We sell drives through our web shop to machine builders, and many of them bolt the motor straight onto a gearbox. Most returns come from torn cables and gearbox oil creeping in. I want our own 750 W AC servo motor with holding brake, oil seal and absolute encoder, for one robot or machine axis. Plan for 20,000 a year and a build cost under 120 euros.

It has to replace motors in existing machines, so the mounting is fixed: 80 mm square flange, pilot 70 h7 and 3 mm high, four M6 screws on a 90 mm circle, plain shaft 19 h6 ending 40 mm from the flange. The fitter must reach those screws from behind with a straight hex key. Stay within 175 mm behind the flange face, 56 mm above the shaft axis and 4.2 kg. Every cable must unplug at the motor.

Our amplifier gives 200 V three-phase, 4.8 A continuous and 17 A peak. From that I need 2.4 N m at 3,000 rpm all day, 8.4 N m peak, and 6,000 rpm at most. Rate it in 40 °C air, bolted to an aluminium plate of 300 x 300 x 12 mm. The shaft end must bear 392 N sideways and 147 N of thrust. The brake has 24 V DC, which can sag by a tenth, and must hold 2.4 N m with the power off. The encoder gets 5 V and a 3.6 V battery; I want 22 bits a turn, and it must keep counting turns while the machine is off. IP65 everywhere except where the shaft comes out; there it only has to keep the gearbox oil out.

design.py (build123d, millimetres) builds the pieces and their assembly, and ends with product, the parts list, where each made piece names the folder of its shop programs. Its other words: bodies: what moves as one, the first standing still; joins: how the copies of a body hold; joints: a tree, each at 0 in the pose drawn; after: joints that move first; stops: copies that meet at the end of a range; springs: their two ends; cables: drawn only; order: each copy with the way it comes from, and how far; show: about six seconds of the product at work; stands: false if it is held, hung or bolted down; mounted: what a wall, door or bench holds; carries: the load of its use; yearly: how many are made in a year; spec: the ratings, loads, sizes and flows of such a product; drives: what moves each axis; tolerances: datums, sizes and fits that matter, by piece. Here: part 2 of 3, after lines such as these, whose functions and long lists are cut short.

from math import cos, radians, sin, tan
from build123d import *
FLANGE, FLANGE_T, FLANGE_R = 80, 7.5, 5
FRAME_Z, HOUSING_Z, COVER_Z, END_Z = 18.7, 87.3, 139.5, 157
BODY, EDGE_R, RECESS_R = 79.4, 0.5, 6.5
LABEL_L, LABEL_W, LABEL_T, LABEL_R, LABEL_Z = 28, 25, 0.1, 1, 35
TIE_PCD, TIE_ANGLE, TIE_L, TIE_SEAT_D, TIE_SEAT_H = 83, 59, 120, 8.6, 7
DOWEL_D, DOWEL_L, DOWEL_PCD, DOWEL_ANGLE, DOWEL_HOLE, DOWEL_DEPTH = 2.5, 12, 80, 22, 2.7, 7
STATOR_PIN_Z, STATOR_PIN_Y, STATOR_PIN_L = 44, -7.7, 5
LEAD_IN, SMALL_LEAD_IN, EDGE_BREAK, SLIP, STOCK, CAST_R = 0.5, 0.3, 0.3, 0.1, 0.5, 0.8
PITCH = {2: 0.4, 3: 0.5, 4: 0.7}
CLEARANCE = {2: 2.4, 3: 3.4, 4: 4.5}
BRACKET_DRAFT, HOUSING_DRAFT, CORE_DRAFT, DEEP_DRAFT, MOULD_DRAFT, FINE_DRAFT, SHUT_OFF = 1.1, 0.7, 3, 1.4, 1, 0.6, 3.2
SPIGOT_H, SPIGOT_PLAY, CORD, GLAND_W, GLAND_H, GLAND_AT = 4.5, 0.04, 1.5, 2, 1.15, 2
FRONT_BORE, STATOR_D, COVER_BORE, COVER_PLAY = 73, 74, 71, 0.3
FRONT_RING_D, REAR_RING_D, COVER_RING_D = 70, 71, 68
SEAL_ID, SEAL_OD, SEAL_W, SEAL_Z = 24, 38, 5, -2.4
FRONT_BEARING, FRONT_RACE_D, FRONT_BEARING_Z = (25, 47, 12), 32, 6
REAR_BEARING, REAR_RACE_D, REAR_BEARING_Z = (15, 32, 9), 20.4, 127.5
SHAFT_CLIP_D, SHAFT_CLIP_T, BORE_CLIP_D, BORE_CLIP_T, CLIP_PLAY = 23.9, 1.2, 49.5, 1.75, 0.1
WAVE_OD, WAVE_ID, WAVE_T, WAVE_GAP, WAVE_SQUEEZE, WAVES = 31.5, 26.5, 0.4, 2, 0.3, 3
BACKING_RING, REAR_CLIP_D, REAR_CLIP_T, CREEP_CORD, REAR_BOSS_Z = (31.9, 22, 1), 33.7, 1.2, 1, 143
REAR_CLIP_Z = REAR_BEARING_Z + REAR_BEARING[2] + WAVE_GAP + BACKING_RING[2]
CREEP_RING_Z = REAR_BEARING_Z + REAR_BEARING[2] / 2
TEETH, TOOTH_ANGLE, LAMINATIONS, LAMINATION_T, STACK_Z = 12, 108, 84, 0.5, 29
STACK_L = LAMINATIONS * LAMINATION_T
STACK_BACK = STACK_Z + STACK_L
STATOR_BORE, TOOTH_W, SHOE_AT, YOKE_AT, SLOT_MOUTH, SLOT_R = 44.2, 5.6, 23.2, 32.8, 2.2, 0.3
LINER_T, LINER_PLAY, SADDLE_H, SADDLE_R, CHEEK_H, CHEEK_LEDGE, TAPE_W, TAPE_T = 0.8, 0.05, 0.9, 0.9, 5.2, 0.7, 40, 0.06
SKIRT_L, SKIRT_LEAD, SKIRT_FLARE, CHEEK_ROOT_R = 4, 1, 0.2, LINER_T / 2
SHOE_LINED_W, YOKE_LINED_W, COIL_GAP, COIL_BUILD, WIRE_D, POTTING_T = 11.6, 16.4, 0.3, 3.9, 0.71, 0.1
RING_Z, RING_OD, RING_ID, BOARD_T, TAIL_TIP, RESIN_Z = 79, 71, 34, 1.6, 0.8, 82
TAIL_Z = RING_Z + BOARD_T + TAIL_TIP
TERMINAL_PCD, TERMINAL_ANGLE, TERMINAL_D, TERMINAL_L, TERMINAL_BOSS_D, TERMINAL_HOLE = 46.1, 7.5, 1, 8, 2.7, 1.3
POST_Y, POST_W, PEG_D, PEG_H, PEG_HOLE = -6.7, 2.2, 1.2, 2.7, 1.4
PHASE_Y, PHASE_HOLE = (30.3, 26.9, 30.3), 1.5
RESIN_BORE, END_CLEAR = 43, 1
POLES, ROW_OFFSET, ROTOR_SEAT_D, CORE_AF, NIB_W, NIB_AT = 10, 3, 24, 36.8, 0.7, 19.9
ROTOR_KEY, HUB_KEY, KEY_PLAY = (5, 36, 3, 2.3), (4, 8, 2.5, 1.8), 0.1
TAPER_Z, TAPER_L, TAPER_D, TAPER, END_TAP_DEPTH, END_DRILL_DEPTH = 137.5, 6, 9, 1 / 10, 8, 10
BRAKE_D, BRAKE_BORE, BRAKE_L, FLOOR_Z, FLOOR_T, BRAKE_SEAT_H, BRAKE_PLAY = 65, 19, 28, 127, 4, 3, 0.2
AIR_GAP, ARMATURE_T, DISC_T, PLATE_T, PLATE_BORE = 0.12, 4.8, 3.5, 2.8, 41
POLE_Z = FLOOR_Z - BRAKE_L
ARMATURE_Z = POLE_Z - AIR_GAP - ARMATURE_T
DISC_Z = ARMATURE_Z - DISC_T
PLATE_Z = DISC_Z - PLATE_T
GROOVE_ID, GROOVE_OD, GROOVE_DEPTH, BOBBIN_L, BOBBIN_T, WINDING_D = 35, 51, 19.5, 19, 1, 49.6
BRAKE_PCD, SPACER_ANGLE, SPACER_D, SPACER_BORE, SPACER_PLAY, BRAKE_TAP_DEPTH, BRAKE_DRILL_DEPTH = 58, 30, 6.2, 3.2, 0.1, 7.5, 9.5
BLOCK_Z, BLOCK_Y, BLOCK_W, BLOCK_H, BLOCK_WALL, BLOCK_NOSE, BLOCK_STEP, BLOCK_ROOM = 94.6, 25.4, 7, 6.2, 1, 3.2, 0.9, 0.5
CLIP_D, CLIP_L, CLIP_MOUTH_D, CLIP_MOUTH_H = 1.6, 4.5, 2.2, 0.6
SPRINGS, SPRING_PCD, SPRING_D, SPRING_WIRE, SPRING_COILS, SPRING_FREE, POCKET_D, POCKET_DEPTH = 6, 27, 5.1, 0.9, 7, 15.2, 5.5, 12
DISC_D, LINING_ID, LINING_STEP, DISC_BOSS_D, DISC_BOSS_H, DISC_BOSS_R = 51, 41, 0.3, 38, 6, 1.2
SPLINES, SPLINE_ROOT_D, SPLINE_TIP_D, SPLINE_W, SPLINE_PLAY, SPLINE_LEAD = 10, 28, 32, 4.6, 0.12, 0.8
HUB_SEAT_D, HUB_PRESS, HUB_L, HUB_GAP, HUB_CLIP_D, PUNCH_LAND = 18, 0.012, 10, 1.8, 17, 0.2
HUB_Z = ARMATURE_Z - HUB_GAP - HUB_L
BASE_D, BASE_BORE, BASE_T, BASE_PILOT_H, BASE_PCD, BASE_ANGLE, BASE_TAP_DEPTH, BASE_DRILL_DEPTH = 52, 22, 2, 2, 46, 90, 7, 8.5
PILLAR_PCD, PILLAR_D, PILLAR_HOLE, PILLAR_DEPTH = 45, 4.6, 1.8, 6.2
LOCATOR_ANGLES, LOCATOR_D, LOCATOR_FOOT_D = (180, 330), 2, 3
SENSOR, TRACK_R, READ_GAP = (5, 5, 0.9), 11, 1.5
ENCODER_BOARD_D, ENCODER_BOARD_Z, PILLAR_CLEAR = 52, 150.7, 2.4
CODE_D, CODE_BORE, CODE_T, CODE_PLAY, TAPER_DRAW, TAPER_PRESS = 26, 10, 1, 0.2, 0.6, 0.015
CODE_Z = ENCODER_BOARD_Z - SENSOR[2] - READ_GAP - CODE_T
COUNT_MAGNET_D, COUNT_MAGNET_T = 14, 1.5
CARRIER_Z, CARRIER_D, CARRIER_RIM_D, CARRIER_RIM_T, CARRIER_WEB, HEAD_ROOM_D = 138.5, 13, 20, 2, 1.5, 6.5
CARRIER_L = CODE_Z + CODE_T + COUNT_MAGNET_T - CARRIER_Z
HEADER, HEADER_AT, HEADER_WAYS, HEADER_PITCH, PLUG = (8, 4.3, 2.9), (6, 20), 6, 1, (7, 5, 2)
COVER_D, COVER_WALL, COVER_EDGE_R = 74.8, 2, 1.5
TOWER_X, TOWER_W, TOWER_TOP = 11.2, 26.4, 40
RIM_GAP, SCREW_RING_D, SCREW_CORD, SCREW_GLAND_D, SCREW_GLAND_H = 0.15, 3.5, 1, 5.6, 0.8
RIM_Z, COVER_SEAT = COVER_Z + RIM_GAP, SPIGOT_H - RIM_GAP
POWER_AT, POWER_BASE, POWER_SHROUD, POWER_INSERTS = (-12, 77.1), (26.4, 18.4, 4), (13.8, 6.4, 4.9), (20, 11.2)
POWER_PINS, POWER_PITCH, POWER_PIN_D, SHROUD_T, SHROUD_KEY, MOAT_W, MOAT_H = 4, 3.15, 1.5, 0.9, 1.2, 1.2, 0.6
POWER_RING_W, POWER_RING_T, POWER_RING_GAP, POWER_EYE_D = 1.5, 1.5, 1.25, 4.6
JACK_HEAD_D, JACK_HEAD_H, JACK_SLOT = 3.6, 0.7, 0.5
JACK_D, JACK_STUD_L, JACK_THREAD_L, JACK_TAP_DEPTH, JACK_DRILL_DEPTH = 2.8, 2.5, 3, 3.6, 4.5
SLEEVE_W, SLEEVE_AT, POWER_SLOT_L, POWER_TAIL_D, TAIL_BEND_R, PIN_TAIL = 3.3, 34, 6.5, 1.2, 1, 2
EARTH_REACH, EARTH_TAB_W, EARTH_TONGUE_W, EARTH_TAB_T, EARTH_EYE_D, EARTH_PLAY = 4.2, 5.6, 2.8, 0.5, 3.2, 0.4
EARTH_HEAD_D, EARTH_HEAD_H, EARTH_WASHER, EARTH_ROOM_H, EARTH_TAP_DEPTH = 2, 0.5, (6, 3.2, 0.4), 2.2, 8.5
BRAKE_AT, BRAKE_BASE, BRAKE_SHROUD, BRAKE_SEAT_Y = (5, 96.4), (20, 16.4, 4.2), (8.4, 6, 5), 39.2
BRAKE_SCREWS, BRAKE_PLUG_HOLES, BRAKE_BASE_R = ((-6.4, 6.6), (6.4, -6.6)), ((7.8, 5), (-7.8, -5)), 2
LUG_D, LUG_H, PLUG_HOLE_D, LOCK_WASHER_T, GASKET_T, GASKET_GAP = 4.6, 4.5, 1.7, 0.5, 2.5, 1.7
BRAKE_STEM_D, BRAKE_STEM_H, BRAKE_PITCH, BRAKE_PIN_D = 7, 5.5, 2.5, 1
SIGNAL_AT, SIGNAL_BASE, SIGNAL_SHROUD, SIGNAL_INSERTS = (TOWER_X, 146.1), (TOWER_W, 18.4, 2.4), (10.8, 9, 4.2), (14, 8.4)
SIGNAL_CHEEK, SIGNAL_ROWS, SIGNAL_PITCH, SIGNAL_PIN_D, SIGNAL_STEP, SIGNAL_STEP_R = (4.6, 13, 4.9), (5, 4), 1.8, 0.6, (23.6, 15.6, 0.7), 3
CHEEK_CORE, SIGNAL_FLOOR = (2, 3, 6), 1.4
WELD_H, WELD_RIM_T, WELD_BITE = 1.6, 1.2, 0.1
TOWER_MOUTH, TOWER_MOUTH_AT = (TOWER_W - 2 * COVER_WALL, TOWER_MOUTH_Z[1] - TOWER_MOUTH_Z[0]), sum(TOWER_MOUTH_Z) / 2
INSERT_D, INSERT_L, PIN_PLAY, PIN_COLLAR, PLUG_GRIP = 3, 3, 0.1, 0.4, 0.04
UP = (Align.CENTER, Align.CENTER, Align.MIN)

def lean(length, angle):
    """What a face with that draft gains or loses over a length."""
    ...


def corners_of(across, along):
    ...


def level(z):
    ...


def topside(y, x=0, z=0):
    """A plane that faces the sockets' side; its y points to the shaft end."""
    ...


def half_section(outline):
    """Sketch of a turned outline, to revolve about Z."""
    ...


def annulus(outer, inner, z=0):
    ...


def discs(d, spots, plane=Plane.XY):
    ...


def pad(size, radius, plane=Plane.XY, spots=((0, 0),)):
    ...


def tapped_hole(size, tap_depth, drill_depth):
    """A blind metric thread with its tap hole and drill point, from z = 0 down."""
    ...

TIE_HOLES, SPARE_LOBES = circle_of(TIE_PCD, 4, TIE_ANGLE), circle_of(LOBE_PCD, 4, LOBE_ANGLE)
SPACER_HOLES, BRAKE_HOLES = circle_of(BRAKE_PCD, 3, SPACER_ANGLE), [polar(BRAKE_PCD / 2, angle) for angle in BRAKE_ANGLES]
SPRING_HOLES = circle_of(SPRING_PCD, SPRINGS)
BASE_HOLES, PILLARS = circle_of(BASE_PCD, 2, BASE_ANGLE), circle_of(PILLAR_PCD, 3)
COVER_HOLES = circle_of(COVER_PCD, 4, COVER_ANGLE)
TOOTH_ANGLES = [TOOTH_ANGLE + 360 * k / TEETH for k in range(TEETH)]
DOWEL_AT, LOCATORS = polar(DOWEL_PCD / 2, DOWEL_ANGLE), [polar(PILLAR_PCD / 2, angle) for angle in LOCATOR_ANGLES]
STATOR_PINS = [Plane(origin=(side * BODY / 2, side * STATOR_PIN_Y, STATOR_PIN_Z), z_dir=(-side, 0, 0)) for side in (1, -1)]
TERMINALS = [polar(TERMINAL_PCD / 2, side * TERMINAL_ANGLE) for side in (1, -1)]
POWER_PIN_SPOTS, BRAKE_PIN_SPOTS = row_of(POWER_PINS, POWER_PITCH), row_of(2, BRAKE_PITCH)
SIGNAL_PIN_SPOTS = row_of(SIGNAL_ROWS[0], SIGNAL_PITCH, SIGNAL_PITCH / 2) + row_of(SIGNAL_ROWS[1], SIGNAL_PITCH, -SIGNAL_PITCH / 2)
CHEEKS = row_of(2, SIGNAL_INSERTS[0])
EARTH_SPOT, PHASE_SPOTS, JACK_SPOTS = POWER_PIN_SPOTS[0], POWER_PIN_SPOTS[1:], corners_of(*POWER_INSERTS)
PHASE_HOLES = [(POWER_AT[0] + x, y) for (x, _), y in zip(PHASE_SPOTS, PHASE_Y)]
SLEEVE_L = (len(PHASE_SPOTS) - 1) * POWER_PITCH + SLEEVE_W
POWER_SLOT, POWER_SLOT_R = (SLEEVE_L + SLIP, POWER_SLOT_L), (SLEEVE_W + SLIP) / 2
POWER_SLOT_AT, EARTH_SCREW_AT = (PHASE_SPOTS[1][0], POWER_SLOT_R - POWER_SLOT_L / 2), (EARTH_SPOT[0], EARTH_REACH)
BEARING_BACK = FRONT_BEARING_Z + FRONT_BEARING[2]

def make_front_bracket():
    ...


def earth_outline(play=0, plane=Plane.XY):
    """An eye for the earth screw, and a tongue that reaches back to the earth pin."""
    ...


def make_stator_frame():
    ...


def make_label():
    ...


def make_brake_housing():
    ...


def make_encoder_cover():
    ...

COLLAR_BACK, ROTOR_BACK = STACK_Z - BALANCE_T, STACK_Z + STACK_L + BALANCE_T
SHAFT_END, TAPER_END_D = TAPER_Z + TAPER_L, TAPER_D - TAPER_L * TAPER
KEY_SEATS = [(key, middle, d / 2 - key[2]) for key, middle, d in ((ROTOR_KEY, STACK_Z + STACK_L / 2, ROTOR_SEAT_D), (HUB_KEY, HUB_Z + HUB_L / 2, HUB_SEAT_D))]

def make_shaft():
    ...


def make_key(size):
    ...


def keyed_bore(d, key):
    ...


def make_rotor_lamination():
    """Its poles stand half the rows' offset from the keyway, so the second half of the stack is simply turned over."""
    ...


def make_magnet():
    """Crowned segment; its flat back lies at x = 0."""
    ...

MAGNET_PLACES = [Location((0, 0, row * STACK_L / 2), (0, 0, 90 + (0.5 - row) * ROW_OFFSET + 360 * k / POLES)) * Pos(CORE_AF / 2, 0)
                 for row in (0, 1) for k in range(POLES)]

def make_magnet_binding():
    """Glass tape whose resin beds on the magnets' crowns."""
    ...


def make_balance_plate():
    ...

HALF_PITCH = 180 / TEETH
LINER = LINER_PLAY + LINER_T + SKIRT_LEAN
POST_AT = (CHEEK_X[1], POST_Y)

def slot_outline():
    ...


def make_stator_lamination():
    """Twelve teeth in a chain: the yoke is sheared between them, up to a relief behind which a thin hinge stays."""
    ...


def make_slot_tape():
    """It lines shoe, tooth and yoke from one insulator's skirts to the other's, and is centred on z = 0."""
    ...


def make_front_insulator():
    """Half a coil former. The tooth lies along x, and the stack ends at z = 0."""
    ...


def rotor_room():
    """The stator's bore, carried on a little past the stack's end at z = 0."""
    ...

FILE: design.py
def make_rear_insulator():
    """It also has bosses for two terminal posts, flush with the cheek on the coil's side, and a post with a peg for the connection board."""
    with BuildPart() as insulator:
        add(make_front_insulator())
        with BuildSketch(level(CHEEK_H)):
            add(discs(TERMINAL_BOSS_D, TERMINALS))
            split(bisect_by=Plane.YZ.offset(SHOE_AT + LINER - lean(SKIRT_L + CHEEK_H, FINE_DRAFT)), keep=Keep.BOTTOM)
        extrude(amount=-CHEEK_H, taper=-FINE_DRAFT)
        add(rotor_room(), mode=Mode.SUBTRACT)
        extrude(discs(TERMINAL_D + PIN_PLAY, TERMINALS, level(TAIL_Z - STACK_BACK)), -TERMINAL_L, mode=Mode.SUBTRACT)
        with BuildSketch(level(CHEEK_H)):
            with Locations(POST_AT):
                Rectangle(LINER_T + CHEEK_LEDGE - 2 * LINER_PLAY, POST_W)
        extrude(amount=RING_Z - STACK_BACK - CHEEK_H, taper=FINE_DRAFT)
        extrude(discs(PEG_D, [POST_AT], level(RING_Z - STACK_BACK)), PEG_H, taper=CORE_DRAFT)
    return insulator.part


def make_coil():
    """The winding of one tooth, centred on z = 0. Each end takes two turns round a terminal post."""
    inner, outer = SHOE_AT + LINER, YOKE_AT - LINER
    core, wrap = (TOOTH_W + 2 * LINER, STACK_L + 2 * SADDLE_H), STACK_L / 2 + CHEEK_H
    full = (core[0] / 2 + COIL_BUILD + COIL_GAP) / tan(radians(HALF_PITCH))
    with BuildPart() as coil:
        for x in (inner, full, outer):
            build = min(lean(x, HALF_PITCH) - COIL_GAP - core[0] / 2, COIL_BUILD)
            with BuildSketch(Plane.YZ.offset(x)):
                RectangleRounded(core[0] + 2 * build, core[1] + 2 * build, SADDLE_R + build)
        loft(ruled=True)
        extrude(pad(core, SADDLE_R, Plane.YZ.offset(inner)), outer - inner, mode=Mode.SUBTRACT)
        fillet([edge for end in coil.faces().filter_by(Plane.YZ) for edge in end.inner_wires()[0].edges()], CHEEK_ROOT_R)
        feet = [(inner + WIRE_D, y) for _, y in TERMINALS]
        extrude(discs(WIRE_D, feet, level(wrap)), core[1] / 2 + 1 - wrap)
        with BuildSketch(level(wrap)):
            for terminal, foot in zip(TERMINALS, feet):
                SlotCenterPoint(tuple((a + b) / 2 for a, b in zip(terminal, foot)), foot, WIRE_D)
            with Locations(*TERMINALS):
                Circle(TERMINAL_D / 2 + WIRE_D)
                Circle(TERMINAL_D / 2, mode=Mode.SUBTRACT)
        extrude(amount=2 * WIRE_D)
    return coil.part


def make_terminal_post():
    with BuildPart() as post:
        Cylinder(TERMINAL_D / 2, TERMINAL_L, align=UP)
        chamfer(post.edges().group_by(Axis.Z)[-1], SMALL_LEAD_IN)
    return post.part


def on_teeth(spots):
    """These places on a tooth, for all the teeth."""
    return [tuple(Vector(spot).rotate(Axis.Z, angle))[:2] for angle in TOOTH_ANGLES for spot in spots]


def make_connection_board():
    with BuildPart() as board:
        extrude(annulus(RING_OD, RING_ID), BOARD_T)
        for d, spots in ((TERMINAL_HOLE, on_teeth(TERMINALS)), (PEG_HOLE, on_teeth([POST_AT])), (PHASE_HOLE, PHASE_HOLES)):
            extrude(discs(d, spots), BOARD_T, mode=Mode.SUBTRACT)
    return board.part


def make_potting():
    """One vacuum pour round a mandrel, after the wiring: it fills the slots, leads the coils' heat to the frame, and covers every live part.

    z = 0 is the flange face.
    """
    # The thin films of resin under the skirts and round the earth tab are left out
    front, shelf, seat = STACK_Z - CHEEK_H - POTTING_T, RING_Z - 1, topside(BODY / 2, *POWER_AT)
    with BuildPart() as potting:
        extrude(annulus(FRONT_BORE, STATOR_BORE, front), STACK_Z - front)
        revolve(half_section([(STATOR_BORE, STACK_BACK), (STATOR_D, STACK_BACK), (STATOR_D, RESIN_Z), (RING_ID, RESIN_Z), (RING_ID, shelf),
                              (RESIN_BORE, shelf), (RESIN_BORE, STACK_BACK + END_CLEAR), (STATOR_BORE, STACK_BACK + END_CLEAR)]), Axis.Z)
        with BuildSketch(level(STACK_Z)):
            with PolarLocations((STATOR_BORE / 2 + YOKE_AT) / 2, TEETH, TOOTH_ANGLE + HALF_PITCH):
                Rectangle(YOKE_AT - STATOR_BORE / 2, COIL_GAP)
        extrude(amount=STACK_L)
        with BuildSketch(level(STACK_Z + SKIRT_L)):
            with PolarLocations(0, TEETH, TOOTH_ANGLE + HALF_PITCH):
                add(slot_outline())
            Circle(STATOR_BORE / 2, mode=Mode.SUBTRACT)
        extrude(amount=STACK_L - 2 * SKIRT_L)
        extrude(pad(POWER_SLOT, POWER_SLOT_R, seat, [POWER_SLOT_AT]), YOKE_AT - BODY / 2)
        with PolarLocations(0, TEETH, TOOTH_ANGLE):
            add(Pos(0, 0, STACK_Z) * Rot(180, 0, 0) * make_front_insulator(), mode=Mode.SUBTRACT)
            add(Pos(0, 0, STACK_BACK) * make_rear_insulator(), mode=Mode.SUBTRACT)
            add(Pos(0, 0, STACK_Z + STACK_L / 2) * make_coil(), mode=Mode.SUBTRACT)
            add([Pos(0, 0, STACK_Z + STACK_L / 2) * Rot(flip, 0, 0) * make_slot_tape() for flip in (0, 180)], mode=Mode.SUBTRACT)
        extrude(discs(TERMINAL_D, on_teeth(TERMINALS), level(TAIL_Z)), -TERMINAL_L, mode=Mode.SUBTRACT)
        extrude(annulus(RING_OD, RING_ID, RING_Z), BOARD_T, mode=Mode.SUBTRACT)
        add(seat.location * sleeve(), mode=Mode.SUBTRACT)
        for spot, y in zip(PHASE_SPOTS, PHASE_Y):
            add(seat.location * Pos(spot) * make_phase_pin(y), mode=Mode.SUBTRACT)
    return potting.part


# ---- Brake

def notches(width, count, first, reach=BRAKE_PCD / 2):
    """Round-ended slots from that radius out through the brake's rim."""
    with BuildSketch() as sketch:
        with PolarLocations(reach + width, count, first):
            SlotCenterToCenter(2 * width, width)
    return sketch.sketch


def coil_groove():
    """The ring groove, and the slot for the terminal block."""
    with BuildSketch() as sketch:
        add(annulus(GROOVE_OD, GROOVE_ID))
        with Locations((BRAKE_AT[0], (GROOVE_ID + GROOVE_OD) / 4)):
            Rectangle(BLOCK_W + SLIP, BRAKE_D - GROOVE_OD, align=(Align.CENTER, Align.MIN))
    return sketch.sketch


def make_magnet_body():
    """z = 0 is the pole face."""
    with BuildPart() as body:
        extrude(annulus(BRAKE_D - BRAKE_PLAY, BRAKE_BORE), BRAKE_L)
        extrude(coil_groove(), GROOVE_DEPTH, mode=Mode.SUBTRACT)
        extrude(discs(POCKET_D, SPRING_HOLES), POCKET_DEPTH, mode=Mode.SUBTRACT)
        with Locations(*[Location((x, y, 0), (180, 0, 0)) for x, y in SPACER_HOLES], *[(x, y, BRAKE_L) for x, y in BRAKE_HOLES]):
            add(tapped_hole(3, BRAKE_TAP_DEPTH, BRAKE_DRILL_DEPTH), mode=Mode.SUBTRACT)
    return body.part


BOBBIN_ID, BOBBIN_OD = GROOVE_ID + 2 * SLIP, GROOVE_OD - 3 * SLIP
BOBBIN_CORE = BOBBIN_ID + 2 * BOBBIN_T + 0.4
BOBBIN_ROOT = BOBBIN_T + lean((BOBBIN_OD - BOBBIN_CORE) / 2, 2 * MOULD_DRAFT)
WINDING_ROOM = [(BOBBIN_OD, BOBBIN_T), (BOBBIN_CORE, BOBBIN_ROOT), (BOBBIN_CORE, BOBBIN_L - BOBBIN_ROOT), (BOBBIN_OD, BOBBIN_L - BOBBIN_T)]


def make_brake_bobbin():
    with BuildPart() as bobbin:
        revolve(half_section([(BOBBIN_ID + 2 * lean(BOBBIN_L, MOULD_DRAFT), 0), (BOBBIN_OD, 0), *WINDING_ROOM,
                              (BOBBIN_OD, BOBBIN_L), (BOBBIN_ID, BOBBIN_L)]), Axis.Z)
        fillet(bobbin.edges().filter_by(GeomType.CIRCLE).filter_by(lambda edge: abs(2 * edge.radius - BOBBIN_CORE) < SLIP), BOBBIN_T / 2)
        # A flat across the rims keeps the gate 0.7 mm off the magnet body
        split(bisect_by=Plane.XZ.offset(WINDING_D / 2), keep=Keep.BOTTOM)
    return bobbin.part


def make_brake_coil():
    with BuildPart() as coil:
        extrude(annulus(WINDING_D, BOBBIN_CORE, BOBBIN_ROOT), BOBBIN_L - 2 * BOBBIN_ROOT)
        fillet(coil.edges().filter_by(GeomType.CIRCLE).sort_by(SortBy.RADIUS)[:2], BOBBIN_T / 2)
    return coil.part


BLOCK_L, BLOCK_TOP = POLE_Z + GROOVE_DEPTH - BLOCK_Z, BLOCK_Y + BLOCK_H
BLOCK_NOTCH_W, BLOCK_NOTCH_Y = BLOCK_W + 2 * BLOCK_ROOM, BLOCK_Y + BLOCK_STEP - BLOCK_ROOM


def block_channel():
    """The terminal block's open side, for the coil's ends and the clips' tails."""
    nose = BRAKE_AT[1] - BLOCK_Z
    with BuildPart() as channel:
        for start, roof in ((BLOCK_WALL - SLIP, BLOCK_NOSE), (2 * nose, BLOCK_WALL)):
            length = BLOCK_L - BLOCK_WALL - start
            extrude(pad((BLOCK_W - 2 * (BLOCK_WALL + SLIP), length), LEAD_IN, level(-BLOCK_H), [(0, nose - start - length / 2)]), BLOCK_H - roof, taper=FINE_DRAFT)
    return channel.part


def make_terminal_block():
    """It lies on the bobbin's rims in the magnet body's slot, and holds two contact clips under the brake socket's pins. z = 0 is its top, between the clips."""
    nose = BRAKE_AT[1] - BLOCK_Z
    with BuildPart() as block:
        extrude(pad((BLOCK_W, BLOCK_L), LEAD_IN, spots=[(0, nose - BLOCK_L / 2)]), -BLOCK_H, taper=FINE_DRAFT)
        add(block_channel(), mode=Mode.SUBTRACT)
        # Its nose clears the armature
        with Locations((0, BRAKE_AT[1] - POLE_Z, -BLOCK_H)):
            Box(BLOCK_W, BLOCK_L, BLOCK_STEP, align=(Align.CENTER, Align.MIN, Align.MIN), mode=Mode.SUBTRACT)
        extrude(discs(CLIP_D + PIN_PLAY, BRAKE_PIN_SPOTS), -BLOCK_NOSE, mode=Mode.SUBTRACT)
    return block.part


def make_contact_clip():
    """A pin receptacle; its funnel mouth stands on z = 0."""
    grip, floor = BRAKE_PIN_D - PLUG_GRIP, SMALL_LEAD_IN - CLIP_L
    with BuildPart() as clip:
        revolve(half_section([(0, -CLIP_L), (CLIP_D, -CLIP_L), (CLIP_D, 0), (CLIP_MOUTH_D, 0), (CLIP_MOUTH_D, CLIP_MOUTH_H),
                              (CLIP_MOUTH_D - 2 * SLIP, CLIP_MOUTH_H), (grip, 0), (grip, floor), (0, floor)]), Axis.Z)
    return clip.part


def make_brake_spring():
    with BuildPart() as spring:
        extrude(annulus(SPRING_D, SPRING_D - 2 * SPRING_WIRE), POCKET_DEPTH + AIR_GAP)
    return spring.part


def make_armature():
    with BuildPart() as armature:
        with BuildSketch():
            add(annulus(BRAKE_D - BRAKE_PLAY, BRAKE_BORE))
            add(notches(SPACER_D + SPACER_PLAY, 3, SPACER_ANGLE), mode=Mode.SUBTRACT)
            add(pad((BLOCK_NOTCH_W, 2 * BLOCK_H), 1, spots=[(BRAKE_AT[0], BLOCK_NOTCH_Y + BLOCK_H)]), mode=Mode.SUBTRACT)
        extrude(amount=ARMATURE_T)
    return armature.part


def make_fixed_plate():
    with BuildPart() as plate:
        with BuildSketch():
            add(annulus(BRAKE_D - BRAKE_PLAY, PLATE_BORE))
            add(notches(CLEARANCE[3], 3, SPACER_ANGLE), mode=Mode.SUBTRACT)
        extrude(amount=PLATE_T)
    return plate.part


def make_spacer():
    """Its length sets the air gap."""
    with BuildPart() as spacer:
        extrude(annulus(SPACER_D, SPACER_BORE), POLE_Z - DISC_Z)
    return spacer.part


def spline(radial=0, flank=0, z=0):
    """The hub's outline, grown by radial in its radii and by flank on each side of a tooth."""
    with BuildSketch(level(z)) as sketch:
        Circle(SPLINE_ROOT_D / 2 + radial)
        with PolarLocations(SPLINE_TIP_D / 2 - SPLINE_W / 2 + radial, SPLINES, 90):
            RectangleRounded(SPLINE_W, SPLINE_W + 2 * flank, LEAD_IN)
    return sketch.sketch


def make_friction_disc():
    """z = 0 is its face on the fixed plate. The spline has its draft toward the boss's mouth, which is chamfered all round."""
    bore = [spline(2 * SPLINE_PLAY + more - lean(z, FINE_DRAFT), SPLINE_PLAY / 2 + more - lean(z, FINE_DRAFT), z)
            for z, more in ((-DISC_BOSS_H, SPLINE_LEAD), (SPLINE_LEAD - DISC_BOSS_H, 0), (DISC_T, 0))]
    with BuildPart() as disc:
        extrude(discs(DISC_D, [(0, 0)]), DISC_T)
        for face in (0, DISC_T - LINING_STEP):
            extrude(discs(LINING_ID, [(0, 0)], level(face)), LINING_STEP, mode=Mode.SUBTRACT)
        extrude(discs(DISC_BOSS_D, [(0, 0)], level(LINING_STEP)), -DISC_BOSS_H - LINING_STEP, taper=MOULD_DRAFT)
        fillet(disc.edges().filter_by_position(Axis.Z, LINING_STEP - SLIP, LINING_STEP + SLIP).sort_by(SortBy.LENGTH)[0], DISC_BOSS_R)
        loft(bore, ruled=True, mode=Mode.SUBTRACT)
    return disc.part


def hub_blank():
    """The hub without its bore; its teeth are chamfered at the end that meets the disc."""
    with BuildPart() as blank:
        extrude(spline(), HUB_L - SPLINE_LEAD)
        loft([spline(-PUNCH_LAND, -PUNCH_LAND, HUB_L - SPLINE_LEAD), spline(-PUNCH_LAND - SPLINE_LEAD, -PUNCH_LAND - SPLINE_LEAD, HUB_L)], ruled=True)
    return blank.part


def make_brake_hub():
    with BuildPart() as hub:
        add(hub_blank())
        extrude(keyed_bore(HUB_SEAT_D, HUB_KEY), HUB_L, mode=Mode.SUBTRACT)
    return hub.part


# ---- Encoder

PILLAR_H = ENCODER_BOARD_Z - REAR_BOSS_Z
CODE_SEAT, TAPER_SEAT = CODE_Z - CARRIER_Z, SHAFT_END - CARRIER_Z + TAPER_DRAW
CODE_PILOT = CODE_BORE - CODE_PLAY
CARRIER_OUTSIDE = [(CODE_PILOT - 2 * SMALL_LEAD_IN, CARRIER_L), (CODE_PILOT, CARRIER_L - SMALL_LEAD_IN), (CODE_PILOT, CODE_SEAT), (CARRIER_RIM_D, CODE_SEAT),
                   (CARRIER_RIM_D, CODE_SEAT - CARRIER_RIM_T), (CARRIER_D, CODE_SEAT - CARRIER_RIM_T), (CARRIER_D, 0)]
CARRIER_TAPER = [(TAPER_D - TAPER_PRESS - (CARRIER_Z + z - TAPER_Z) * TAPER, z) for z in (0, TAPER_SEAT)]


def make_encoder_base():
    """It carries only the board: its pilot centres it in the bearing bore, and two pegs place the board. z = 0 lies on the housing."""
    with BuildPart() as base:
        extrude(discs(BASE_D, [(0, 0)]), BASE_T, taper=MOULD_DRAFT)
        extrude(discs(REAR_BEARING[1] - SLIP, [(0, 0)]), -BASE_PILOT_H)
        chamfer(base.edges().group_by(Axis.Z)[0], SMALL_LEAD_IN)
        extrude(discs(REAR_BEARING[1] - 2 * BASE_T, [(0, 0)], level(-BASE_PILOT_H)), BASE_PILOT_H, taper=MOULD_DRAFT, mode=Mode.SUBTRACT)
        extrude(discs(PILLAR_D, PILLARS, level(PILLAR_H)), BASE_T - PILLAR_H, taper=-MOULD_DRAFT)
        extrude(discs(LOCATOR_FOOT_D, LOCATORS, level(BASE_T)), PILLAR_H - BASE_T - SMALL_LEAD_IN, taper=MOULD_DRAFT)
        extrude(discs(LOCATOR_D, LOCATORS, level(PILLAR_H - SMALL_LEAD_IN)), BOARD_T + 1)
        chamfer(base.edges().group_by(Axis.Z)[-1], LEAD_IN)
        extrude(discs(BASE_BORE, [(0, 0)]), BASE_T, taper=-MOULD_DRAFT, mode=Mode.SUBTRACT)
        extrude(discs(CLEARANCE[3], BASE_HOLES), BASE_T, mode=Mode.SUBTRACT)
        extrude(discs(PILLAR_HOLE, PILLARS, level(PILLAR_H)), -PILLAR_DEPTH, taper=FINE_DRAFT, mode=Mode.SUBTRACT)
    return base.part


def make_encoder_hub():
    """The centre screw draws it onto the shaft's 1:10 taper. The bore is tight by as much as that opens it, so the disc ends at its reading gap."""
    head = TAPER_SEAT + CARRIER_WEB
    with BuildPart() as hub:
        revolve(half_section([*CARRIER_OUTSIDE, *CARRIER_TAPER, (CLEARANCE[3], TAPER_SEAT), (CLEARANCE[3], head),
                              (HEAD_ROOM_D, head), (HEAD_ROOM_D, CARRIER_L)]), Axis.Z)
    return hub.part


def make_ring(outer, inner, height):
    """Code disc, counting magnet and washers."""
    with BuildPart() as ring:
        extrude(annulus(outer, inner), height)
    return ring.part


def make_optical_sensor():
    """Lamp, light control and interpolator in one package."""
    with BuildPart() as sensor:
        Box(*SENSOR, align=UP)
    return sensor.part


def make_board_header():
    with BuildPart() as header:
        Box(*HEADER, align=UP)
        with Locations((0, HEADER[1] / 2, HEADER[2] / 2)):
            Box(PLUG[0] - PLUG_GRIP, PLUG[1] + 1, PLUG[2] - PLUG_GRIP, mode=Mode.SUBTRACT)
    return header.part


def make_lead_plug():
    with BuildPart() as plug:
        Box(*PLUG)
    return plug.part


BOARD_SCREW_HOLES, BOARD_PEG_HOLES = ([(-x, y) for x, y in spots] for spots in (PILLARS, LOCATORS))


def make_encoder_board():
    """It is fitted face down, toward the code disc."""
    with BuildPart() as board:
        extrude(discs(ENCODER_BOARD_D, [(0, 0)]), BOARD_T)
        extrude(discs(PILLAR_CLEAR, BOARD_SCREW_HOLES), BOARD_T, mode=Mode.SUBTRACT)
        extrude(discs(LOCATOR_D + SLIP, BOARD_PEG_HOLES), BOARD_T, mode=Mode.SUBTRACT)
    return board.part


# ---- Sockets: z = 0 is the face they stand on, and y points to the shaft end

def shroud_outline(size, less, z):
    """A shroud whose two front corners are cut off, so that the plug goes in one way only."""
    with BuildSketch(level(z)) as sketch:
        Rectangle(size[0] - 2 * less, size[1] - 2 * less)
        chamfer(sketch.vertices().group_by(Axis.Y)[-1], SHROUD_KEY - less / 2)
    return sketch.sketch


def gasket_room(less=0):
    """What the power gasket encloses; the jack screws stand in eyes outside it."""
    eye = POWER_EYE_D / 2
    with BuildSketch() as sketch:
        RectangleRounded(*[size - 2 * (POWER_RING_W + less) for size in POWER_BASE[:2]], LEAD_IN)
        with Locations(*[(x + eye * x / abs(x), y + eye * y / abs(y)) for x, y in JACK_SPOTS]):
            RectangleRounded(2 * (POWER_EYE_D + less), 2 * (POWER_EYE_D + less), eye + less, mode=Mode.SUBTRACT)
    return sketch.sketch


def sleeve():
    """It takes the three phase pins through the frame's wall; its end is slanted to lie beside the nearest insulator."""
    axis = (-POWER_AT[0], 0, -BODY / 2)
    way = Vector(cos(radians(TOOTH_ANGLE)), 0, sin(radians(TOOTH_ANGLE)))
    with BuildPart() as sleeve:
        with BuildSketch():
            with Locations(PHASE_SPOTS[1]):
                SlotOverall(SLEEVE_L, SLEEVE_W)
        extrude(amount=-BODY / 4, taper=FINE_DRAFT)
        split(bisect_by=Plane(origin=Vector(axis) + way * SLEEVE_AT, z_dir=way))
    return sleeve.part


def earth_room():
    """The room under the power socket for the earth screw's head."""
    with BuildPart() as room:
        extrude(discs(EARTH_WASHER[0] + 2 * SLIP, [EARTH_SCREW_AT]), EARTH_ROOM_H)
    return room.part


def make_power_socket():
    top = POWER_BASE[2]
    with BuildPart() as socket:
        extrude(pad(POWER_BASE, LEAD_IN, level(POWER_RING_GAP)), top - POWER_RING_GAP, taper=MOULD_DRAFT)
        # A foot inside the gasket stands on the frame and limits the squeeze; it leaves out the earth screw
        with BuildSketch():
            add(gasket_room(SMALL_LEAD_IN / 2))
            with Locations((EARTH_SCREW_AT[0] - EARTH_WASHER[0] / 2, EARTH_SCREW_AT[1] + EARTH_WASHER[0] / 2)):
                RectangleRounded(2 * (EARTH_WASHER[0] + SLIP), 2 * (EARTH_WASHER[0] + SLIP), EARTH_WASHER[0] / 2 + SLIP, mode=Mode.SUBTRACT)
        extrude(amount=POWER_RING_GAP)
        add(sleeve())
        add(earth_room(), mode=Mode.SUBTRACT)
        extrude(pad((POWER_SHROUD[0] + 2 * MOAT_W, POWER_SHROUD[1] + 2 * MOAT_W), 1.5, level(top)), -MOAT_H, mode=Mode.SUBTRACT)
        extrude(shroud_outline(POWER_SHROUD, 0, top - MOAT_H), POWER_SHROUD[2] + MOAT_H, taper=FINE_DRAFT)
        extrude(shroud_outline(POWER_SHROUD, SHROUD_T, top + POWER_SHROUD[2]), -POWER_SHROUD[2] - MOAT_H, taper=FINE_DRAFT, mode=Mode.SUBTRACT)
        extrude(discs(POWER_PIN_D + PIN_PLAY, POWER_PIN_SPOTS, level(top)), -top - BODY / 4, mode=Mode.SUBTRACT)
        extrude(discs(JACK_D + SLIP, JACK_SPOTS), top, mode=Mode.SUBTRACT)
        extrude(discs(JACK_HEAD_D + SLIP, JACK_SPOTS, level(top)), -JACK_HEAD_H, mode=Mode.SUBTRACT)
    return socket.part


def make_power_gasket():
    """FKM rubber, since the frame gets too hot for nitrile; squeezed by a sixth."""
    with BuildPart() as gasket:
        extrude(pad(POWER_BASE, LEAD_IN), POWER_RING_T)
        extrude(gasket_room(), POWER_RING_T, mode=Mode.SUBTRACT)
        extrude(discs(JACK_D + SLIP, JACK_SPOTS), POWER_RING_T, mode=Mode.SUBTRACT)
    return gasket.part


def make_jack_screw():
    """Its shoulder stands on z = 0."""
    top, stud = POWER_BASE[2], 2
    with BuildPart() as screw:
        revolve(half_section([(0, -JACK_STUD_L), (stud - PITCH[2], -JACK_STUD_L), (stud, PITCH[2] / 2 - JACK_STUD_L), (stud, 0), (JACK_D, 0),
                              (JACK_D, top - JACK_HEAD_H), (JACK_HEAD_D, top - JACK_HEAD_H), (JACK_HEAD_D, top), (stud, top),
                              (stud, top - JACK_THREAD_L), (0, top - JACK_THREAD_L)]), Axis.Z)
        with Locations((0, 0, top)):
            Box(JACK_SLOT, JACK_HEAD_D, 2 * JACK_SLOT, mode=Mode.SUBTRACT)
    return screw.part


POWER_PIN_TIP = POWER_BASE[2] + POWER_SHROUD[2] - 0.2

def make_phase_pin(y):
    """A right-angle contact: its tail turns to the rear at that height over the shaft, into the connection board."""
    drop = y - BODY / 2
    with BuildPart() as pin:
        extrude(discs(POWER_PIN_D, [(0, 0)]), POWER_PIN_TIP)
        fillet(pin.edges().group_by(Axis.Z)[-1], 0.4 * POWER_PIN_D)
        with BuildLine():
            FilletPolyline((0, 0, 0), (0, 0, drop), (0, POWER_AT[1] - TAIL_Z, drop), radius=TAIL_BEND_R)
        sweep(discs(POWER_TAIL_D, [(0, 0)]))
    return pin.part


def make_earth_pin():
    """A nail-headed contact; z = 0 is the frame's top."""
    with BuildPart() as pin:
        extrude(discs(POWER_PIN_D, [(0, 0)], level(-EARTH_TAB_T)), POWER_PIN_TIP + EARTH_TAB_T)
        fillet(pin.edges().group_by(Axis.Z)[-1], 0.4 * POWER_PIN_D)
        extrude(discs(EARTH_HEAD_D, [(0, 0)], level(-EARTH_TAB_T)), -EARTH_HEAD_H)
    return pin.part


def brake_base_outline(z=0):
    """Base of the brake socket and of its gasket, with two corners cut away for the screws."""
    with BuildSketch(level(z)) as sketch:
        RectangleRounded(BRAKE_BASE[0], BRAKE_BASE[1], BRAKE_BASE_R)
        with Locations(*[(x + LUG_D / 2 * x / abs(x), y + LUG_D / 2 * y / abs(y)) for x, y in BRAKE_SCREWS]):
            RectangleRounded(2 * LUG_D, 2 * LUG_D, LUG_D / 2, mode=Mode.SUBTRACT)
    return sketch.sketch


def make_brake_socket():
    top = GASKET_GAP + BRAKE_BASE[2]
    with BuildPart() as socket:
        extrude(brake_base_outline(GASKET_GAP), BRAKE_BASE[2], taper=MOULD_DRAFT)
        # Each lug stands on the housing and so limits the gasket's squeeze
        extrude(discs(LUG_D + 2 * LEAD_IN, BRAKE_SCREWS, level(GASKET_GAP)), LUG_H - GASKET_GAP)
        extrude(discs(LUG_D - 2 * SLIP, BRAKE_SCREWS), GASKET_GAP)
        extrude(discs(BRAKE_STEM_D - SLIP, [(0, 0)], level(GASKET_GAP)), -GASKET_GAP - BRAKE_STEM_H, taper=FINE_DRAFT)
        extrude(pad((BRAKE_SHROUD[0] + 2 * MOAT_W, BRAKE_SHROUD[1] + 2 * MOAT_W), 1.5, level(top)), -MOAT_H, mode=Mode.SUBTRACT)
        extrude(shroud_outline(BRAKE_SHROUD, 0, top - MOAT_H), BRAKE_SHROUD[2] + MOAT_H, taper=FINE_DRAFT)
        extrude(shroud_outline(BRAKE_SHROUD, SHROUD_T, top + BRAKE_SHROUD[2]), -BRAKE_SHROUD[2] - 3 * MOAT_H, taper=FINE_DRAFT, mode=Mode.SUBTRACT)
        extrude(discs(BRAKE_STEM_D - 2 * MOAT_W, [(0, 0)], level(-BRAKE_STEM_H)), BRAKE_STEM_H + 1, taper=MOULD_DRAFT, mode=Mode.SUBTRACT)
        extrude(discs(BRAKE_PIN_D + PIN_PLAY, BRAKE_PIN_SPOTS), top, mode=Mode.SUBTRACT)
        extrude(discs(CLEARANCE[2], BRAKE_SCREWS), LUG_H, mode=Mode.SUBTRACT)
        extrude(discs(PLUG_HOLE_D, BRAKE_PLUG_HOLES, level(top)), -BRAKE_BASE[2], mode=Mode.SUBTRACT)
    return socket.part


def make_socket_gasket():
    """Closed-cell silicone foam, squeezed by a third."""
    with BuildPart() as gasket:
        extrude(brake_base_outline(), GASKET_T)
        extrude(discs(BRAKE_STEM_D, [(0, 0)]), GASKET_T, mode=Mode.SUBTRACT)
    return gasket.part


def weld_rim(bite=0):
    """The rim that enters the tower; as moulded it is larger by the bite, which melts."""
    middle = [(0, SIGNAL_AT[1] - TOWER_MOUTH_AT)]
    with BuildPart() as rim:
        extrude(pad([size + 2 * bite for size in TOWER_MOUTH], 1 + bite, spots=middle), -WELD_H, taper=MOULD_DRAFT)
        extrude(pad([size - 2 * WELD_RIM_T for size in TOWER_MOUTH], 0.3, spots=middle), -WELD_H, mode=Mode.SUBTRACT)
    return rim.part


def make_encoder_socket():
    """As welded. Its mouth is keyed like the other two, and the pins stand 4.3 mm free in it."""
    deck = SIGNAL_BASE[2]
    with BuildPart() as socket:
        extrude(pad(SIGNAL_BASE, 1.5), deck - SIGNAL_STEP[2], taper=MOULD_DRAFT)
        extrude(pad(SIGNAL_STEP, SIGNAL_STEP_R, level(deck - SIGNAL_STEP[2])), SIGNAL_STEP[2], taper=30)
        extrude(pad(SIGNAL_CHEEK, 1.2, level(deck), CHEEKS), SIGNAL_CHEEK[2], taper=FINE_DRAFT)
        extrude(pad(SIGNAL_SHROUD, 0.3, level(deck)), SIGNAL_SHROUD[2], taper=FINE_DRAFT)
        mouth, lip = (SIGNAL_INSERTS[0] - SIGNAL_CHEEK[0] - SLIP, SIGNAL_SHROUD[1] - 2 * SHROUD_T), deck + SIGNAL_SHROUD[2]
        extrude(shroud_outline(mouth, 0, lip), SIGNAL_FLOOR - lip, taper=FINE_DRAFT, mode=Mode.SUBTRACT)
        add(weld_rim())
        # The cheeks are cored from below
        extrude(pad(CHEEK_CORE, LEAD_IN, level(CHEEK_CORE[2]), CHEEKS), -CHEEK_CORE[2], taper=-MOULD_DRAFT, mode=Mode.SUBTRACT)
        extrude(discs(SIGNAL_PIN_D + PIN_PLAY, SIGNAL_PIN_SPOTS), SIGNAL_FLOOR, mode=Mode.SUBTRACT)
        extrude(discs(INSERT_D, corners_of(*SIGNAL_INSERTS), level(deck + SIGNAL_CHEEK[2])), -INSERT_L - 1, mode=Mode.SUBTRACT)
    return socket.part


def make_contact(d, below, above, floor):
    """A round pin with a domed tip. Its collar stops on the socket's floor and takes the push of the plug."""
    with BuildPart() as contact:
        extrude(discs(d, [(0, 0)], level(-below)), below + above)
        fillet(contact.edges().group_by(Axis.Z)[-1] + contact.edges().group_by(Axis.Z)[0], 0.4 * d)
        extrude(discs(d + PIN_COLLAR, [(0, 0)], level(floor)), PIN_COLLAR)
    return contact.part


def make_earth_tab():
    """The earth pin is soldered into it on the bench; it then lies on bare metal, under its screw."""
    with BuildPart() as tab:
        with BuildSketch():
            add(earth_outline())
            add(discs(EARTH_EYE_D, [EARTH_SCREW_AT]) + discs(POWER_PIN_D + LINER_PLAY, [EARTH_SPOT]), mode=Mode.SUBTRACT)
        extrude(amount=EARTH_TAB_T)
    return tab.part


# ---- Standard parts

def make_oil_seal():
    """Its open side, with the garter spring, faces the gearbox oil."""
    rim, lip = SEAL_OD + 0.2, SEAL_ID - 0.3
    with BuildPart() as seal:
        revolve(half_section([(rim - 0.6, 0), (rim, 0.3), (rim, SEAL_W), (SEAL_ID + 1, SEAL_W), (SEAL_ID + 1.6, 3), (lip, 1.2), (SEAL_ID + 1, 0.4),
                              (SEAL_ID + 5, 0.4), (SEAL_ID + 5.6, 1), (SEAL_ID + 5.6, 3.6), (rim - 4.4, 3.6), (rim - 3.6, 0)]), Axis.Z)
    return seal.part


def make_inner_ring(bearing, race):
    with BuildPart() as ring:
        extrude(annulus(race, bearing[0]), bearing[2])
    return ring.part


def make_outer_ring(bearing, race):
    """With its balls and shields, which lie back from the faces."""
    _, outside, width = bearing
    rim, inner, back = outside - (outside - race) / 3, race + SLIP, 0.3
    with BuildPart() as ring:
        revolve(half_section([(outside, 0), (outside, width), (rim, width), (rim, width - back),
                              (inner, width - back), (inner, back), (rim, back), (rim, 0)]), Axis.Z)
    return ring.part


def make_circlip(groove_d, thickness, width):
    """A retaining ring as it sits in its groove: width is positive on a shaft, negative in a bore."""
    free = groove_d + 2 * width
    with BuildPart() as clip:
        with BuildSketch():
            add(annulus(max(groove_d, free), min(groove_d, free)))
            lugs = [(side * 2.8, groove_d / 2 + width * 0.6) for side in (1, -1)]
            with Locations(*lugs):
                Circle(abs(width) * 0.55)
                Circle(0.8, mode=Mode.SUBTRACT)
            Rectangle(1.6, groove_d, align=(Align.CENTER, Align.MIN), mode=Mode.SUBTRACT)
        extrude(amount=thickness)
    return clip.part


def make_wave_spring():
    """One open turn with three waves."""
    # It is 3.2 high when free, and is drawn only a little higher than its gap
    steps, swing = 12 * WAVES, (WAVE_GAP + WAVE_SQUEEZE - WAVE_T) / 2
    with BuildPart() as spring:
        for k in range(1, steps):
            angle = 360 * k / steps
            height = WAVE_T / 2 + swing * (1 + sin(radians(WAVES * angle)))
            with BuildSketch(Plane.XZ.rotated((0, 0, angle))):
                with Locations(((WAVE_OD + WAVE_ID) / 4, height)):
                    Rectangle((WAVE_OD - WAVE_ID) / 2, WAVE_T)
        loft()
    return spring.part


def make_dowel(length):
    with BuildPart() as dowel:
        Cylinder(DOWEL_D / 2, length, align=UP)
        chamfer(dowel.edges().filter_by(GeomType.CIRCLE), DOWEL_D / 10)
    return dowel.part


def make_insert():
    with BuildPart() as insert:
        extrude(annulus(INSERT_D, 2), -INSERT_L)
    return insert.part


def make_o_ring(bore, cord=CORD):
    with BuildPart() as ring:
        Torus((bore + cord) / 2, cord / 2)
    return ring.part


def make_screw(d, length, head_d, head_h, crown, recess):
    """The head bears on z = 0. crown rounds its edge; recess is a hex key's size, or None for a cross."""
    with BuildPart() as screw:
        Cylinder(head_d / 2, head_h, align=UP)
        fillet(screw.edges().group_by(Axis.Z)[-1], crown)
        revolve(half_section([(0, 0), (d, 0), (d, 0.12 * d - length), (0.76 * d, -length), (0, -length)]), Axis.Z)
        with BuildSketch(level(head_h)):
            if recess:
                RegularPolygon(recess / 2, 6, major_radius=False)
            else:
                Rectangle(head_d / 2, d / 5)
                Rectangle(d / 5, head_d / 2)
        extrude(amount=-0.55 * head_h, mode=Mode.SUBTRACT)
    return screw.part


# ---- Places

MOTOR = Plane(origin=(0, 0, FLANGE / 2), x_dir=(-1, 0, 0), z_dir=(0, 1, 0))
OVER = Rot(0, 180, 0)


def at(z, x=0, y=0, turn=0):
    return MOTOR.location * Location((x, y, z), (0, 0, turn))


def on_top(y, x, z):
    return MOTOR.location * topside(y, x, z).location


POWER, BRAKE, SIGNAL = on_top(BODY / 2, *POWER_AT), on_top(BRAKE_SEAT_Y, *BRAKE_AT), on_top(TOWER_TOP, *SIGNAL_AT)
EARTH, BLOCK = POWER * Pos(0, 0, -EARTH_TAB_T), on_top(BLOCK_TOP, *BRAKE_AT)
BOBBIN_Z = POLE_Z + GROOVE_DEPTH - BOBBIN_L
PLUG_Y, PLUG_Z = HEADER_AT[1] + (HEADER[1] - 1) / 2, ENCODER_BOARD_Z - HEADER[2] / 2
BRAKE_TAIL, WELL_Z = BRAKE_SEAT_Y - BLOCK_TOP + CLIP_L - 1.5, COVER_Z + SPIGOT_H + COVER_WALL

if __name__ == "__main__":
    stator_lamination, rotor_lamination, magnet, coil = make_stator_lamination(), make_rotor_lamination(), make_magnet(), make_coil()
    front_insulator, rear_insulator, balance_plate = make_front_insulator(), make_rear_insulator(), make_balance_plate()
    spring, spacer, label = make_brake_spring(), make_spacer(), make_label()
    insert, lock_washer, screw_ring = make_insert(), make_ring(4.4, 2.1, LOCK_WASHER_T), make_o_ring(SCREW_RING_D, SCREW_CORD)
    phase_pin, jack_screw, terminal_post, contact_clip = make_phase_pin(PHASE_Y[0]), make_jack_screw(), make_terminal_post(), make_contact_clip()
    dowel, stator_pin, slot_tape = make_dowel(DOWEL_L), make_dowel(STATOR_PIN_L), make_slot_tape()
    brake_pin = make_contact(BRAKE_PIN_D, BRAKE_TAIL, GASKET_GAP + BRAKE_BASE[2] + BRAKE_SHROUD[2] - 2, GASKET_GAP + BRAKE_BASE[2] - 3 * MOAT_H)
    signal_pin = make_contact(SIGNAL_PIN_D, PIN_TAIL, SIGNAL_BASE[2] + SIGNAL_SHROUD[2] - 0.5, SIGNAL_FLOOR)
    tie_screw, socket_screw = make_screw(4, TIE_L, 7, 2.8, 0.4, 2.5), make_screw(2, 8, 4, 1.6, 0.8, None)
    plate_screw, brake_screw = make_screw(3, 16, 5.7, 1.65, 1.4, 2), make_screw(3, 10, 5.5, 3, 0.3, 2.5)
    pan_screw, earth_screw = make_screw(3, 8, 5.6, 2.4, 1.2, None), make_screw(3, 6, 5.7, 1.65, 1.4, 2)
    board_screw = make_screw(2.2, 6.5, 4.2, 1.8, 0.8, None)
    half = LAMINATIONS // 2
    assembly = Compound(children=[
        at(0) * make_front_bracket(),  # Front bracket-1
        at(FRAME_Z) * make_stator_frame(),  # Stator frame-1
        at(HOUSING_Z) * make_brake_housing(),  # Brake housing-1
        at(RIM_Z) * make_encoder_cover(),  # Encoder cover-1
        *[at(LABEL_Z, side * BODY / 2) * Rot(0, side * 90, 0) * label for side in (1, -1)],  # Label
        *[at(z - DOWEL_L / 2, *DOWEL_AT) * dowel for z in (FRAME_Z, HOUSING_Z)],  # Dowel
        *[at(0) * side.location * stator_pin for side in STATOR_PINS],  # Stator pin
        *[at(COVER_Z - TIE_SEAT_H, *spot) * tie_screw for spot in TIE_HOLES],  # Tie screw
        *[at(COVER_Z + SPIGOT_H - SCREW_GLAND_H / 2, *spot) * screw_ring for spot in COVER_HOLES],  # Screw O-ring
        *[at(WELL_Z, *spot) * pan_screw for spot in COVER_HOLES],  # Cover screw
        at(FRAME_Z + GLAND_AT) * make_o_ring(FRONT_RING_D),  # Front O-ring-1
        at(HOUSING_Z - GLAND_AT) * make_o_ring(REAR_RING_D),  # Rear O-ring-1
        at(COVER_Z + GLAND_AT) * make_o_ring(COVER_RING_D),  # Cover O-ring-1
        at(SEAL_Z) * make_oil_seal(),  # Oil seal-1
        at(FRONT_BEARING_Z) * make_outer_ring(FRONT_BEARING, FRONT_RACE_D),  # Front bearing outer ring-1
        at(FRONT_BEARING_Z) * make_inner_ring(FRONT_BEARING, FRONT_RACE_D),  # Front bearing inner ring-1
        at(BEARING_BACK) * make_circlip(BORE_CLIP_D, BORE_CLIP_T, -3.8),  # Bore circlip-1
        at(FRONT_BEARING_Z - SHAFT_CLIP_T) * make_circlip(SHAFT_CLIP_D, SHAFT_CLIP_T, 3),  # Shaft circlip-1
        at(REAR_BEARING_Z) * make_outer_ring(REAR_BEARING, REAR_RACE_D),  # Rear bearing outer ring-1
        at(REAR_BEARING_Z) * make_inner_ring(REAR_BEARING, REAR_RACE_D),  # Rear bearing inner ring-1
        at(REAR_BEARING_Z + REAR_BEARING[2]) * make_wave_spring(),  # Wave spring-1
        at(REAR_CLIP_Z - BACKING_RING[2]) * make_ring(*BACKING_RING),  # Backing ring-1
        at(REAR_CLIP_Z) * make_circlip(REAR_CLIP_D, REAR_CLIP_T, -3.2),  # Rear circlip-1
        at(CREEP_RING_Z) * make_o_ring(REAR_BEARING[1], CREEP_CORD),  # Bearing O-ring-1
        at(0) * make_shaft(),  # Shaft-1
        on_top(KEY_SEATS[0][2], 0, KEY_SEATS[0][1]) * make_key(ROTOR_KEY),  # Rotor key-1
        on_top(KEY_SEATS[1][2], 0, KEY_SEATS[1][1]) * make_key(HUB_KEY),  # Hub key-1
        *[at(z) * balance_plate for z in (COLLAR_BACK, STACK_BACK)],  # Balance plate
        *[at(STACK_Z + k * LAMINATION_T) * rotor_lamination for k in range(half)],  # Rotor lamination
        *[at(STACK_Z + (k + 1) * LAMINATION_T) * OVER * rotor_lamination for k in range(half, LAMINATIONS)],  # Rotor lamination
        *[at(STACK_Z) * place * magnet for place in MAGNET_PLACES],  # Magnet
        at(STACK_Z) * make_magnet_binding(),  # Magnet binding-1
        *[at(STACK_Z + k * LAMINATION_T, turn=TOOTH_ANGLE) * stator_lamination for k in range(LAMINATIONS)],  # Stator lamination
        *[at(STACK_Z + STACK_L / 2, turn=angle) * Rot(flip, 0, 0) * slot_tape for angle in TOOTH_ANGLES for flip in (0, 180)],  # Slot tape
        *[at(STACK_Z, turn=angle) * Rot(180, 0, 0) * front_insulator for angle in TOOTH_ANGLES],  # Front insulator
        *[at(STACK_BACK, turn=angle) * rear_insulator for angle in TOOTH_ANGLES],  # Rear insulator
        *[at(STACK_Z + STACK_L / 2, turn=angle) * coil for angle in TOOTH_ANGLES],  # Coil
        *[at(TAIL_Z - TERMINAL_L, *spot) * terminal_post for spot in on_teeth(TERMINALS)],  # Terminal post
        at(0) * make_potting(),  # Potting-1
        at(RING_Z) * make_connection_board(),  # Connection board-1
        at(POLE_Z) * make_magnet_body(),  # Magnet body-1
        at(BOBBIN_Z) * make_brake_bobbin(),  # Brake bobbin-1
        at(BOBBIN_Z) * make_brake_coil(),  # Brake coil-1
        BLOCK * make_terminal_block(),  # Terminal block-1
        *[BLOCK * Pos(spot) * contact_clip for spot in BRAKE_PIN_SPOTS],  # Contact clip
        *[at(POLE_Z - AIR_GAP, *spot) * spring for spot in SPRING_HOLES],  # Brake spring
        at(ARMATURE_Z) * make_armature(),  # Armature-1
        at(DISC_Z) * make_friction_disc(),  # Friction disc-1
        at(PLATE_Z) * make_fixed_plate(),  # Fixed plate-1
        *[at(DISC_Z, *spot) * spacer for spot in SPACER_HOLES],  # Spacer
        *[at(PLATE_Z, *spot) * OVER * plate_screw for spot in SPACER_HOLES],  # Plate screw
        *[at(FLOOR_Z + FLOOR_T, *spot) * brake_screw for spot in BRAKE_HOLES],  # Brake screw
        at(HUB_Z) * make_brake_hub(),  # Brake hub-1
        at(HUB_Z + HUB_L, turn=180) * make_circlip(HUB_CLIP_D, SHAFT_CLIP_T, 2.4),  # Hub circlip-1
        at(REAR_BOSS_Z) * make_encoder_base(),  # Encoder base-1
        *[at(REAR_BOSS_Z + BASE_T, *spot) * pan_screw for spot in BASE_HOLES],  # Base screw
        at(CARRIER_Z) * make_encoder_hub(),  # Encoder hub-1
        at(CODE_Z) * make_ring(CODE_D, CODE_BORE, CODE_T),  # Code disc-1
        at(CODE_Z + CODE_T) * make_ring(COUNT_MAGNET_D, CODE_BORE, COUNT_MAGNET_T),  # Counting magnet-1
        at(CARRIER_Z + TAPER_SEAT + CARRIER_WEB) * pan_screw,  # Centre screw-1
        at(ENCODER_BOARD_Z + BOARD_T) * OVER * make_encoder_board(),  # Encoder board-1
        at(ENCODER_BOARD_Z, -TRACK_R) * OVER * make_optical_sensor(),  # Optical sensor-1
        at(ENCODER_BOARD_Z, *HEADER_AT) * OVER * make_board_header(),  # Board header-1
        at(PLUG_Z, HEADER_AT[0], PLUG_Y) * make_lead_plug(),  # Lead plug-1
        *[at(ENCODER_BOARD_Z + BOARD_T, *spot) * board_screw for spot in PILLARS],  # Board screw
        POWER * make_power_socket(),  # Power socket-1
        POWER * make_power_gasket(),  # Power gasket-1
        *[POWER * Pos(spot) * phase_pin for spot in PHASE_SPOTS[::2]],  # Power pin
        POWER * Pos(PHASE_SPOTS[1]) * make_phase_pin(PHASE_Y[1]),  # Long power pin-1
        *[POWER * Pos(spot) * jack_screw for spot in JACK_SPOTS],  # Jack screw
        POWER * Pos(EARTH_SPOT) * make_earth_pin(),  # Earth pin-1
        EARTH * make_earth_tab(),  # Earth tab-1
        POWER * Pos(EARTH_SCREW_AT) * make_ring(*EARTH_WASHER),  # Earth washer-1
        POWER * Pos(*EARTH_SCREW_AT, EARTH_WASHER[2]) * earth_screw,  # Earth screw-1
        BRAKE * make_socket_gasket(),  # Socket gasket-1
        BRAKE * make_brake_socket(),  # Brake socket-1
        *[BRAKE * Pos(spot) * brake_pin for spot in BRAKE_PIN_SPOTS],  # Brake pin
        *[BRAKE * Pos(*spot, LUG_H) * lock_washer for spot in BRAKE_SCREWS],  # Spring washer
        *[BRAKE * Pos(*spot, LUG_H + LOCK_WASHER_T) * socket_screw for spot in BRAKE_SCREWS],  # Socket screw
        SIGNAL * make_encoder_socket(),  # Encoder socket-1
        *[SIGNAL * Pos(spot) * signal_pin for spot in SIGNAL_PIN_SPOTS],  # Signal pin
        *[SIGNAL * Pos(*spot, SIGNAL_BASE[2] + SIGNAL_CHEEK[2]) * insert for spot in corners_of(*SIGNAL_INSERTS)],  # Insert
    ])


def copies(name, count):
    return [f"{name}-{k}" for k in range(1, count + 1)]


def put(names, way, travel):
    return {"put": [names] if isinstance(names, str) else names, "from": way, "travel": travel}


def formed(name, how):
    return {"put": [name], "in_place": how}


def made(folder, material, finish, **more):
    return {"folder": folder, "material": material, "finish": finish, **more}


def bought(name, material, finish, grams, **more):
    return {"bought": name, "material": material, "finish": finish, "grams": grams, **more}


def world(x, y, z):
    return list(MOTOR.from_local_coords((x, y, z)))


def lead(d, colour, *points):
    """An insulated wire through (point, direction) pairs in the motor's frame."""
    return {"d": d, "finish": f"{colour} plastic", "through": [["housing", world(*point), list(Vector(world(*way)) - MOTOR.origin)] for point, way in points]}


FRONT, REAR, TOP, BOTTOM = [0, -1, 0], [0, 1, 0], [0, 0, 1], [0, 0, -1]
PAINT, BLACK, RESIN = "#24292e paint", "#161719 plastic", "PBT-GF30 V0"
STATOR_STACK, ROTOR_STACK = copies("Stator lamination", LAMINATIONS), copies("Rotor lamination", LAMINATIONS)
COILS, MAGNETS = copies("Coil", TEETH), copies("Magnet", 2 * POLES)
SIGNAL_PINS, POSTS = copies("Signal pin", sum(SIGNAL_ROWS)), copies("Terminal post", 2 * TEETH)
PHASE_PINS, CLIPS, TAPES = [*copies("Power pin", 2), "Long power pin-1"], copies("Contact clip", 2), copies("Slot tape", 2 * TEETH)

# Supply: the amplifier, with its breaker, overload trip and relays, stands in the machine's cabinet, so every circuit ends at a socket.
# Motor: 200 V three-phase from the amplifier, 4.8 A rated and 17 A peak; power pins U, V, W, connection board, terminal posts, coils, star point.
# The pins stand in the order earth, U, V, W; the sequence U, V, W turns the shaft anticlockwise, seen from its end.
# Earth: the earth pin, earth tab and earth screw in the stator frame; bare joint faces bond bracket and housing.
# Brake: 24 V DC, 0.42 A, 57 ohms; brake pins, contact clips, two sleeved coil ends, brake coil. The amplifier's brake relay and the emergency stop lie in series with it.
# Encoder: 5 V, 60 mA from the amplifier; signal pins P5, LG, MR, MRR, BAT, SHD, six AWG 30 leads for 105 C, ways 1 to 6 of the lead plug, encoder board, read head. A TVS array at the header guards MR and MRR.
# Turn count: missed, since no chip senses the counting magnet yet. 20 uA are allowed for it from the amplifier's 3.6 V battery, which the board is to switch in only when the 5 V fail. The emergency stop takes the torque off in the amplifier.
UPWARD, DOWN, AHEAD, ACROSS = (0, 1, 0), (0, -1, 0), (0, 0, -1), (-1, 0, 0)
SIGNAL_COLOURS = ("red", "black", "blue", "white", "orange", "grey")
BRAKE_LEAD_Y, BRAKE_LEAD_R, BRAKE_LEAD_Z = 27.6, 2.4, POLE_Z + 6
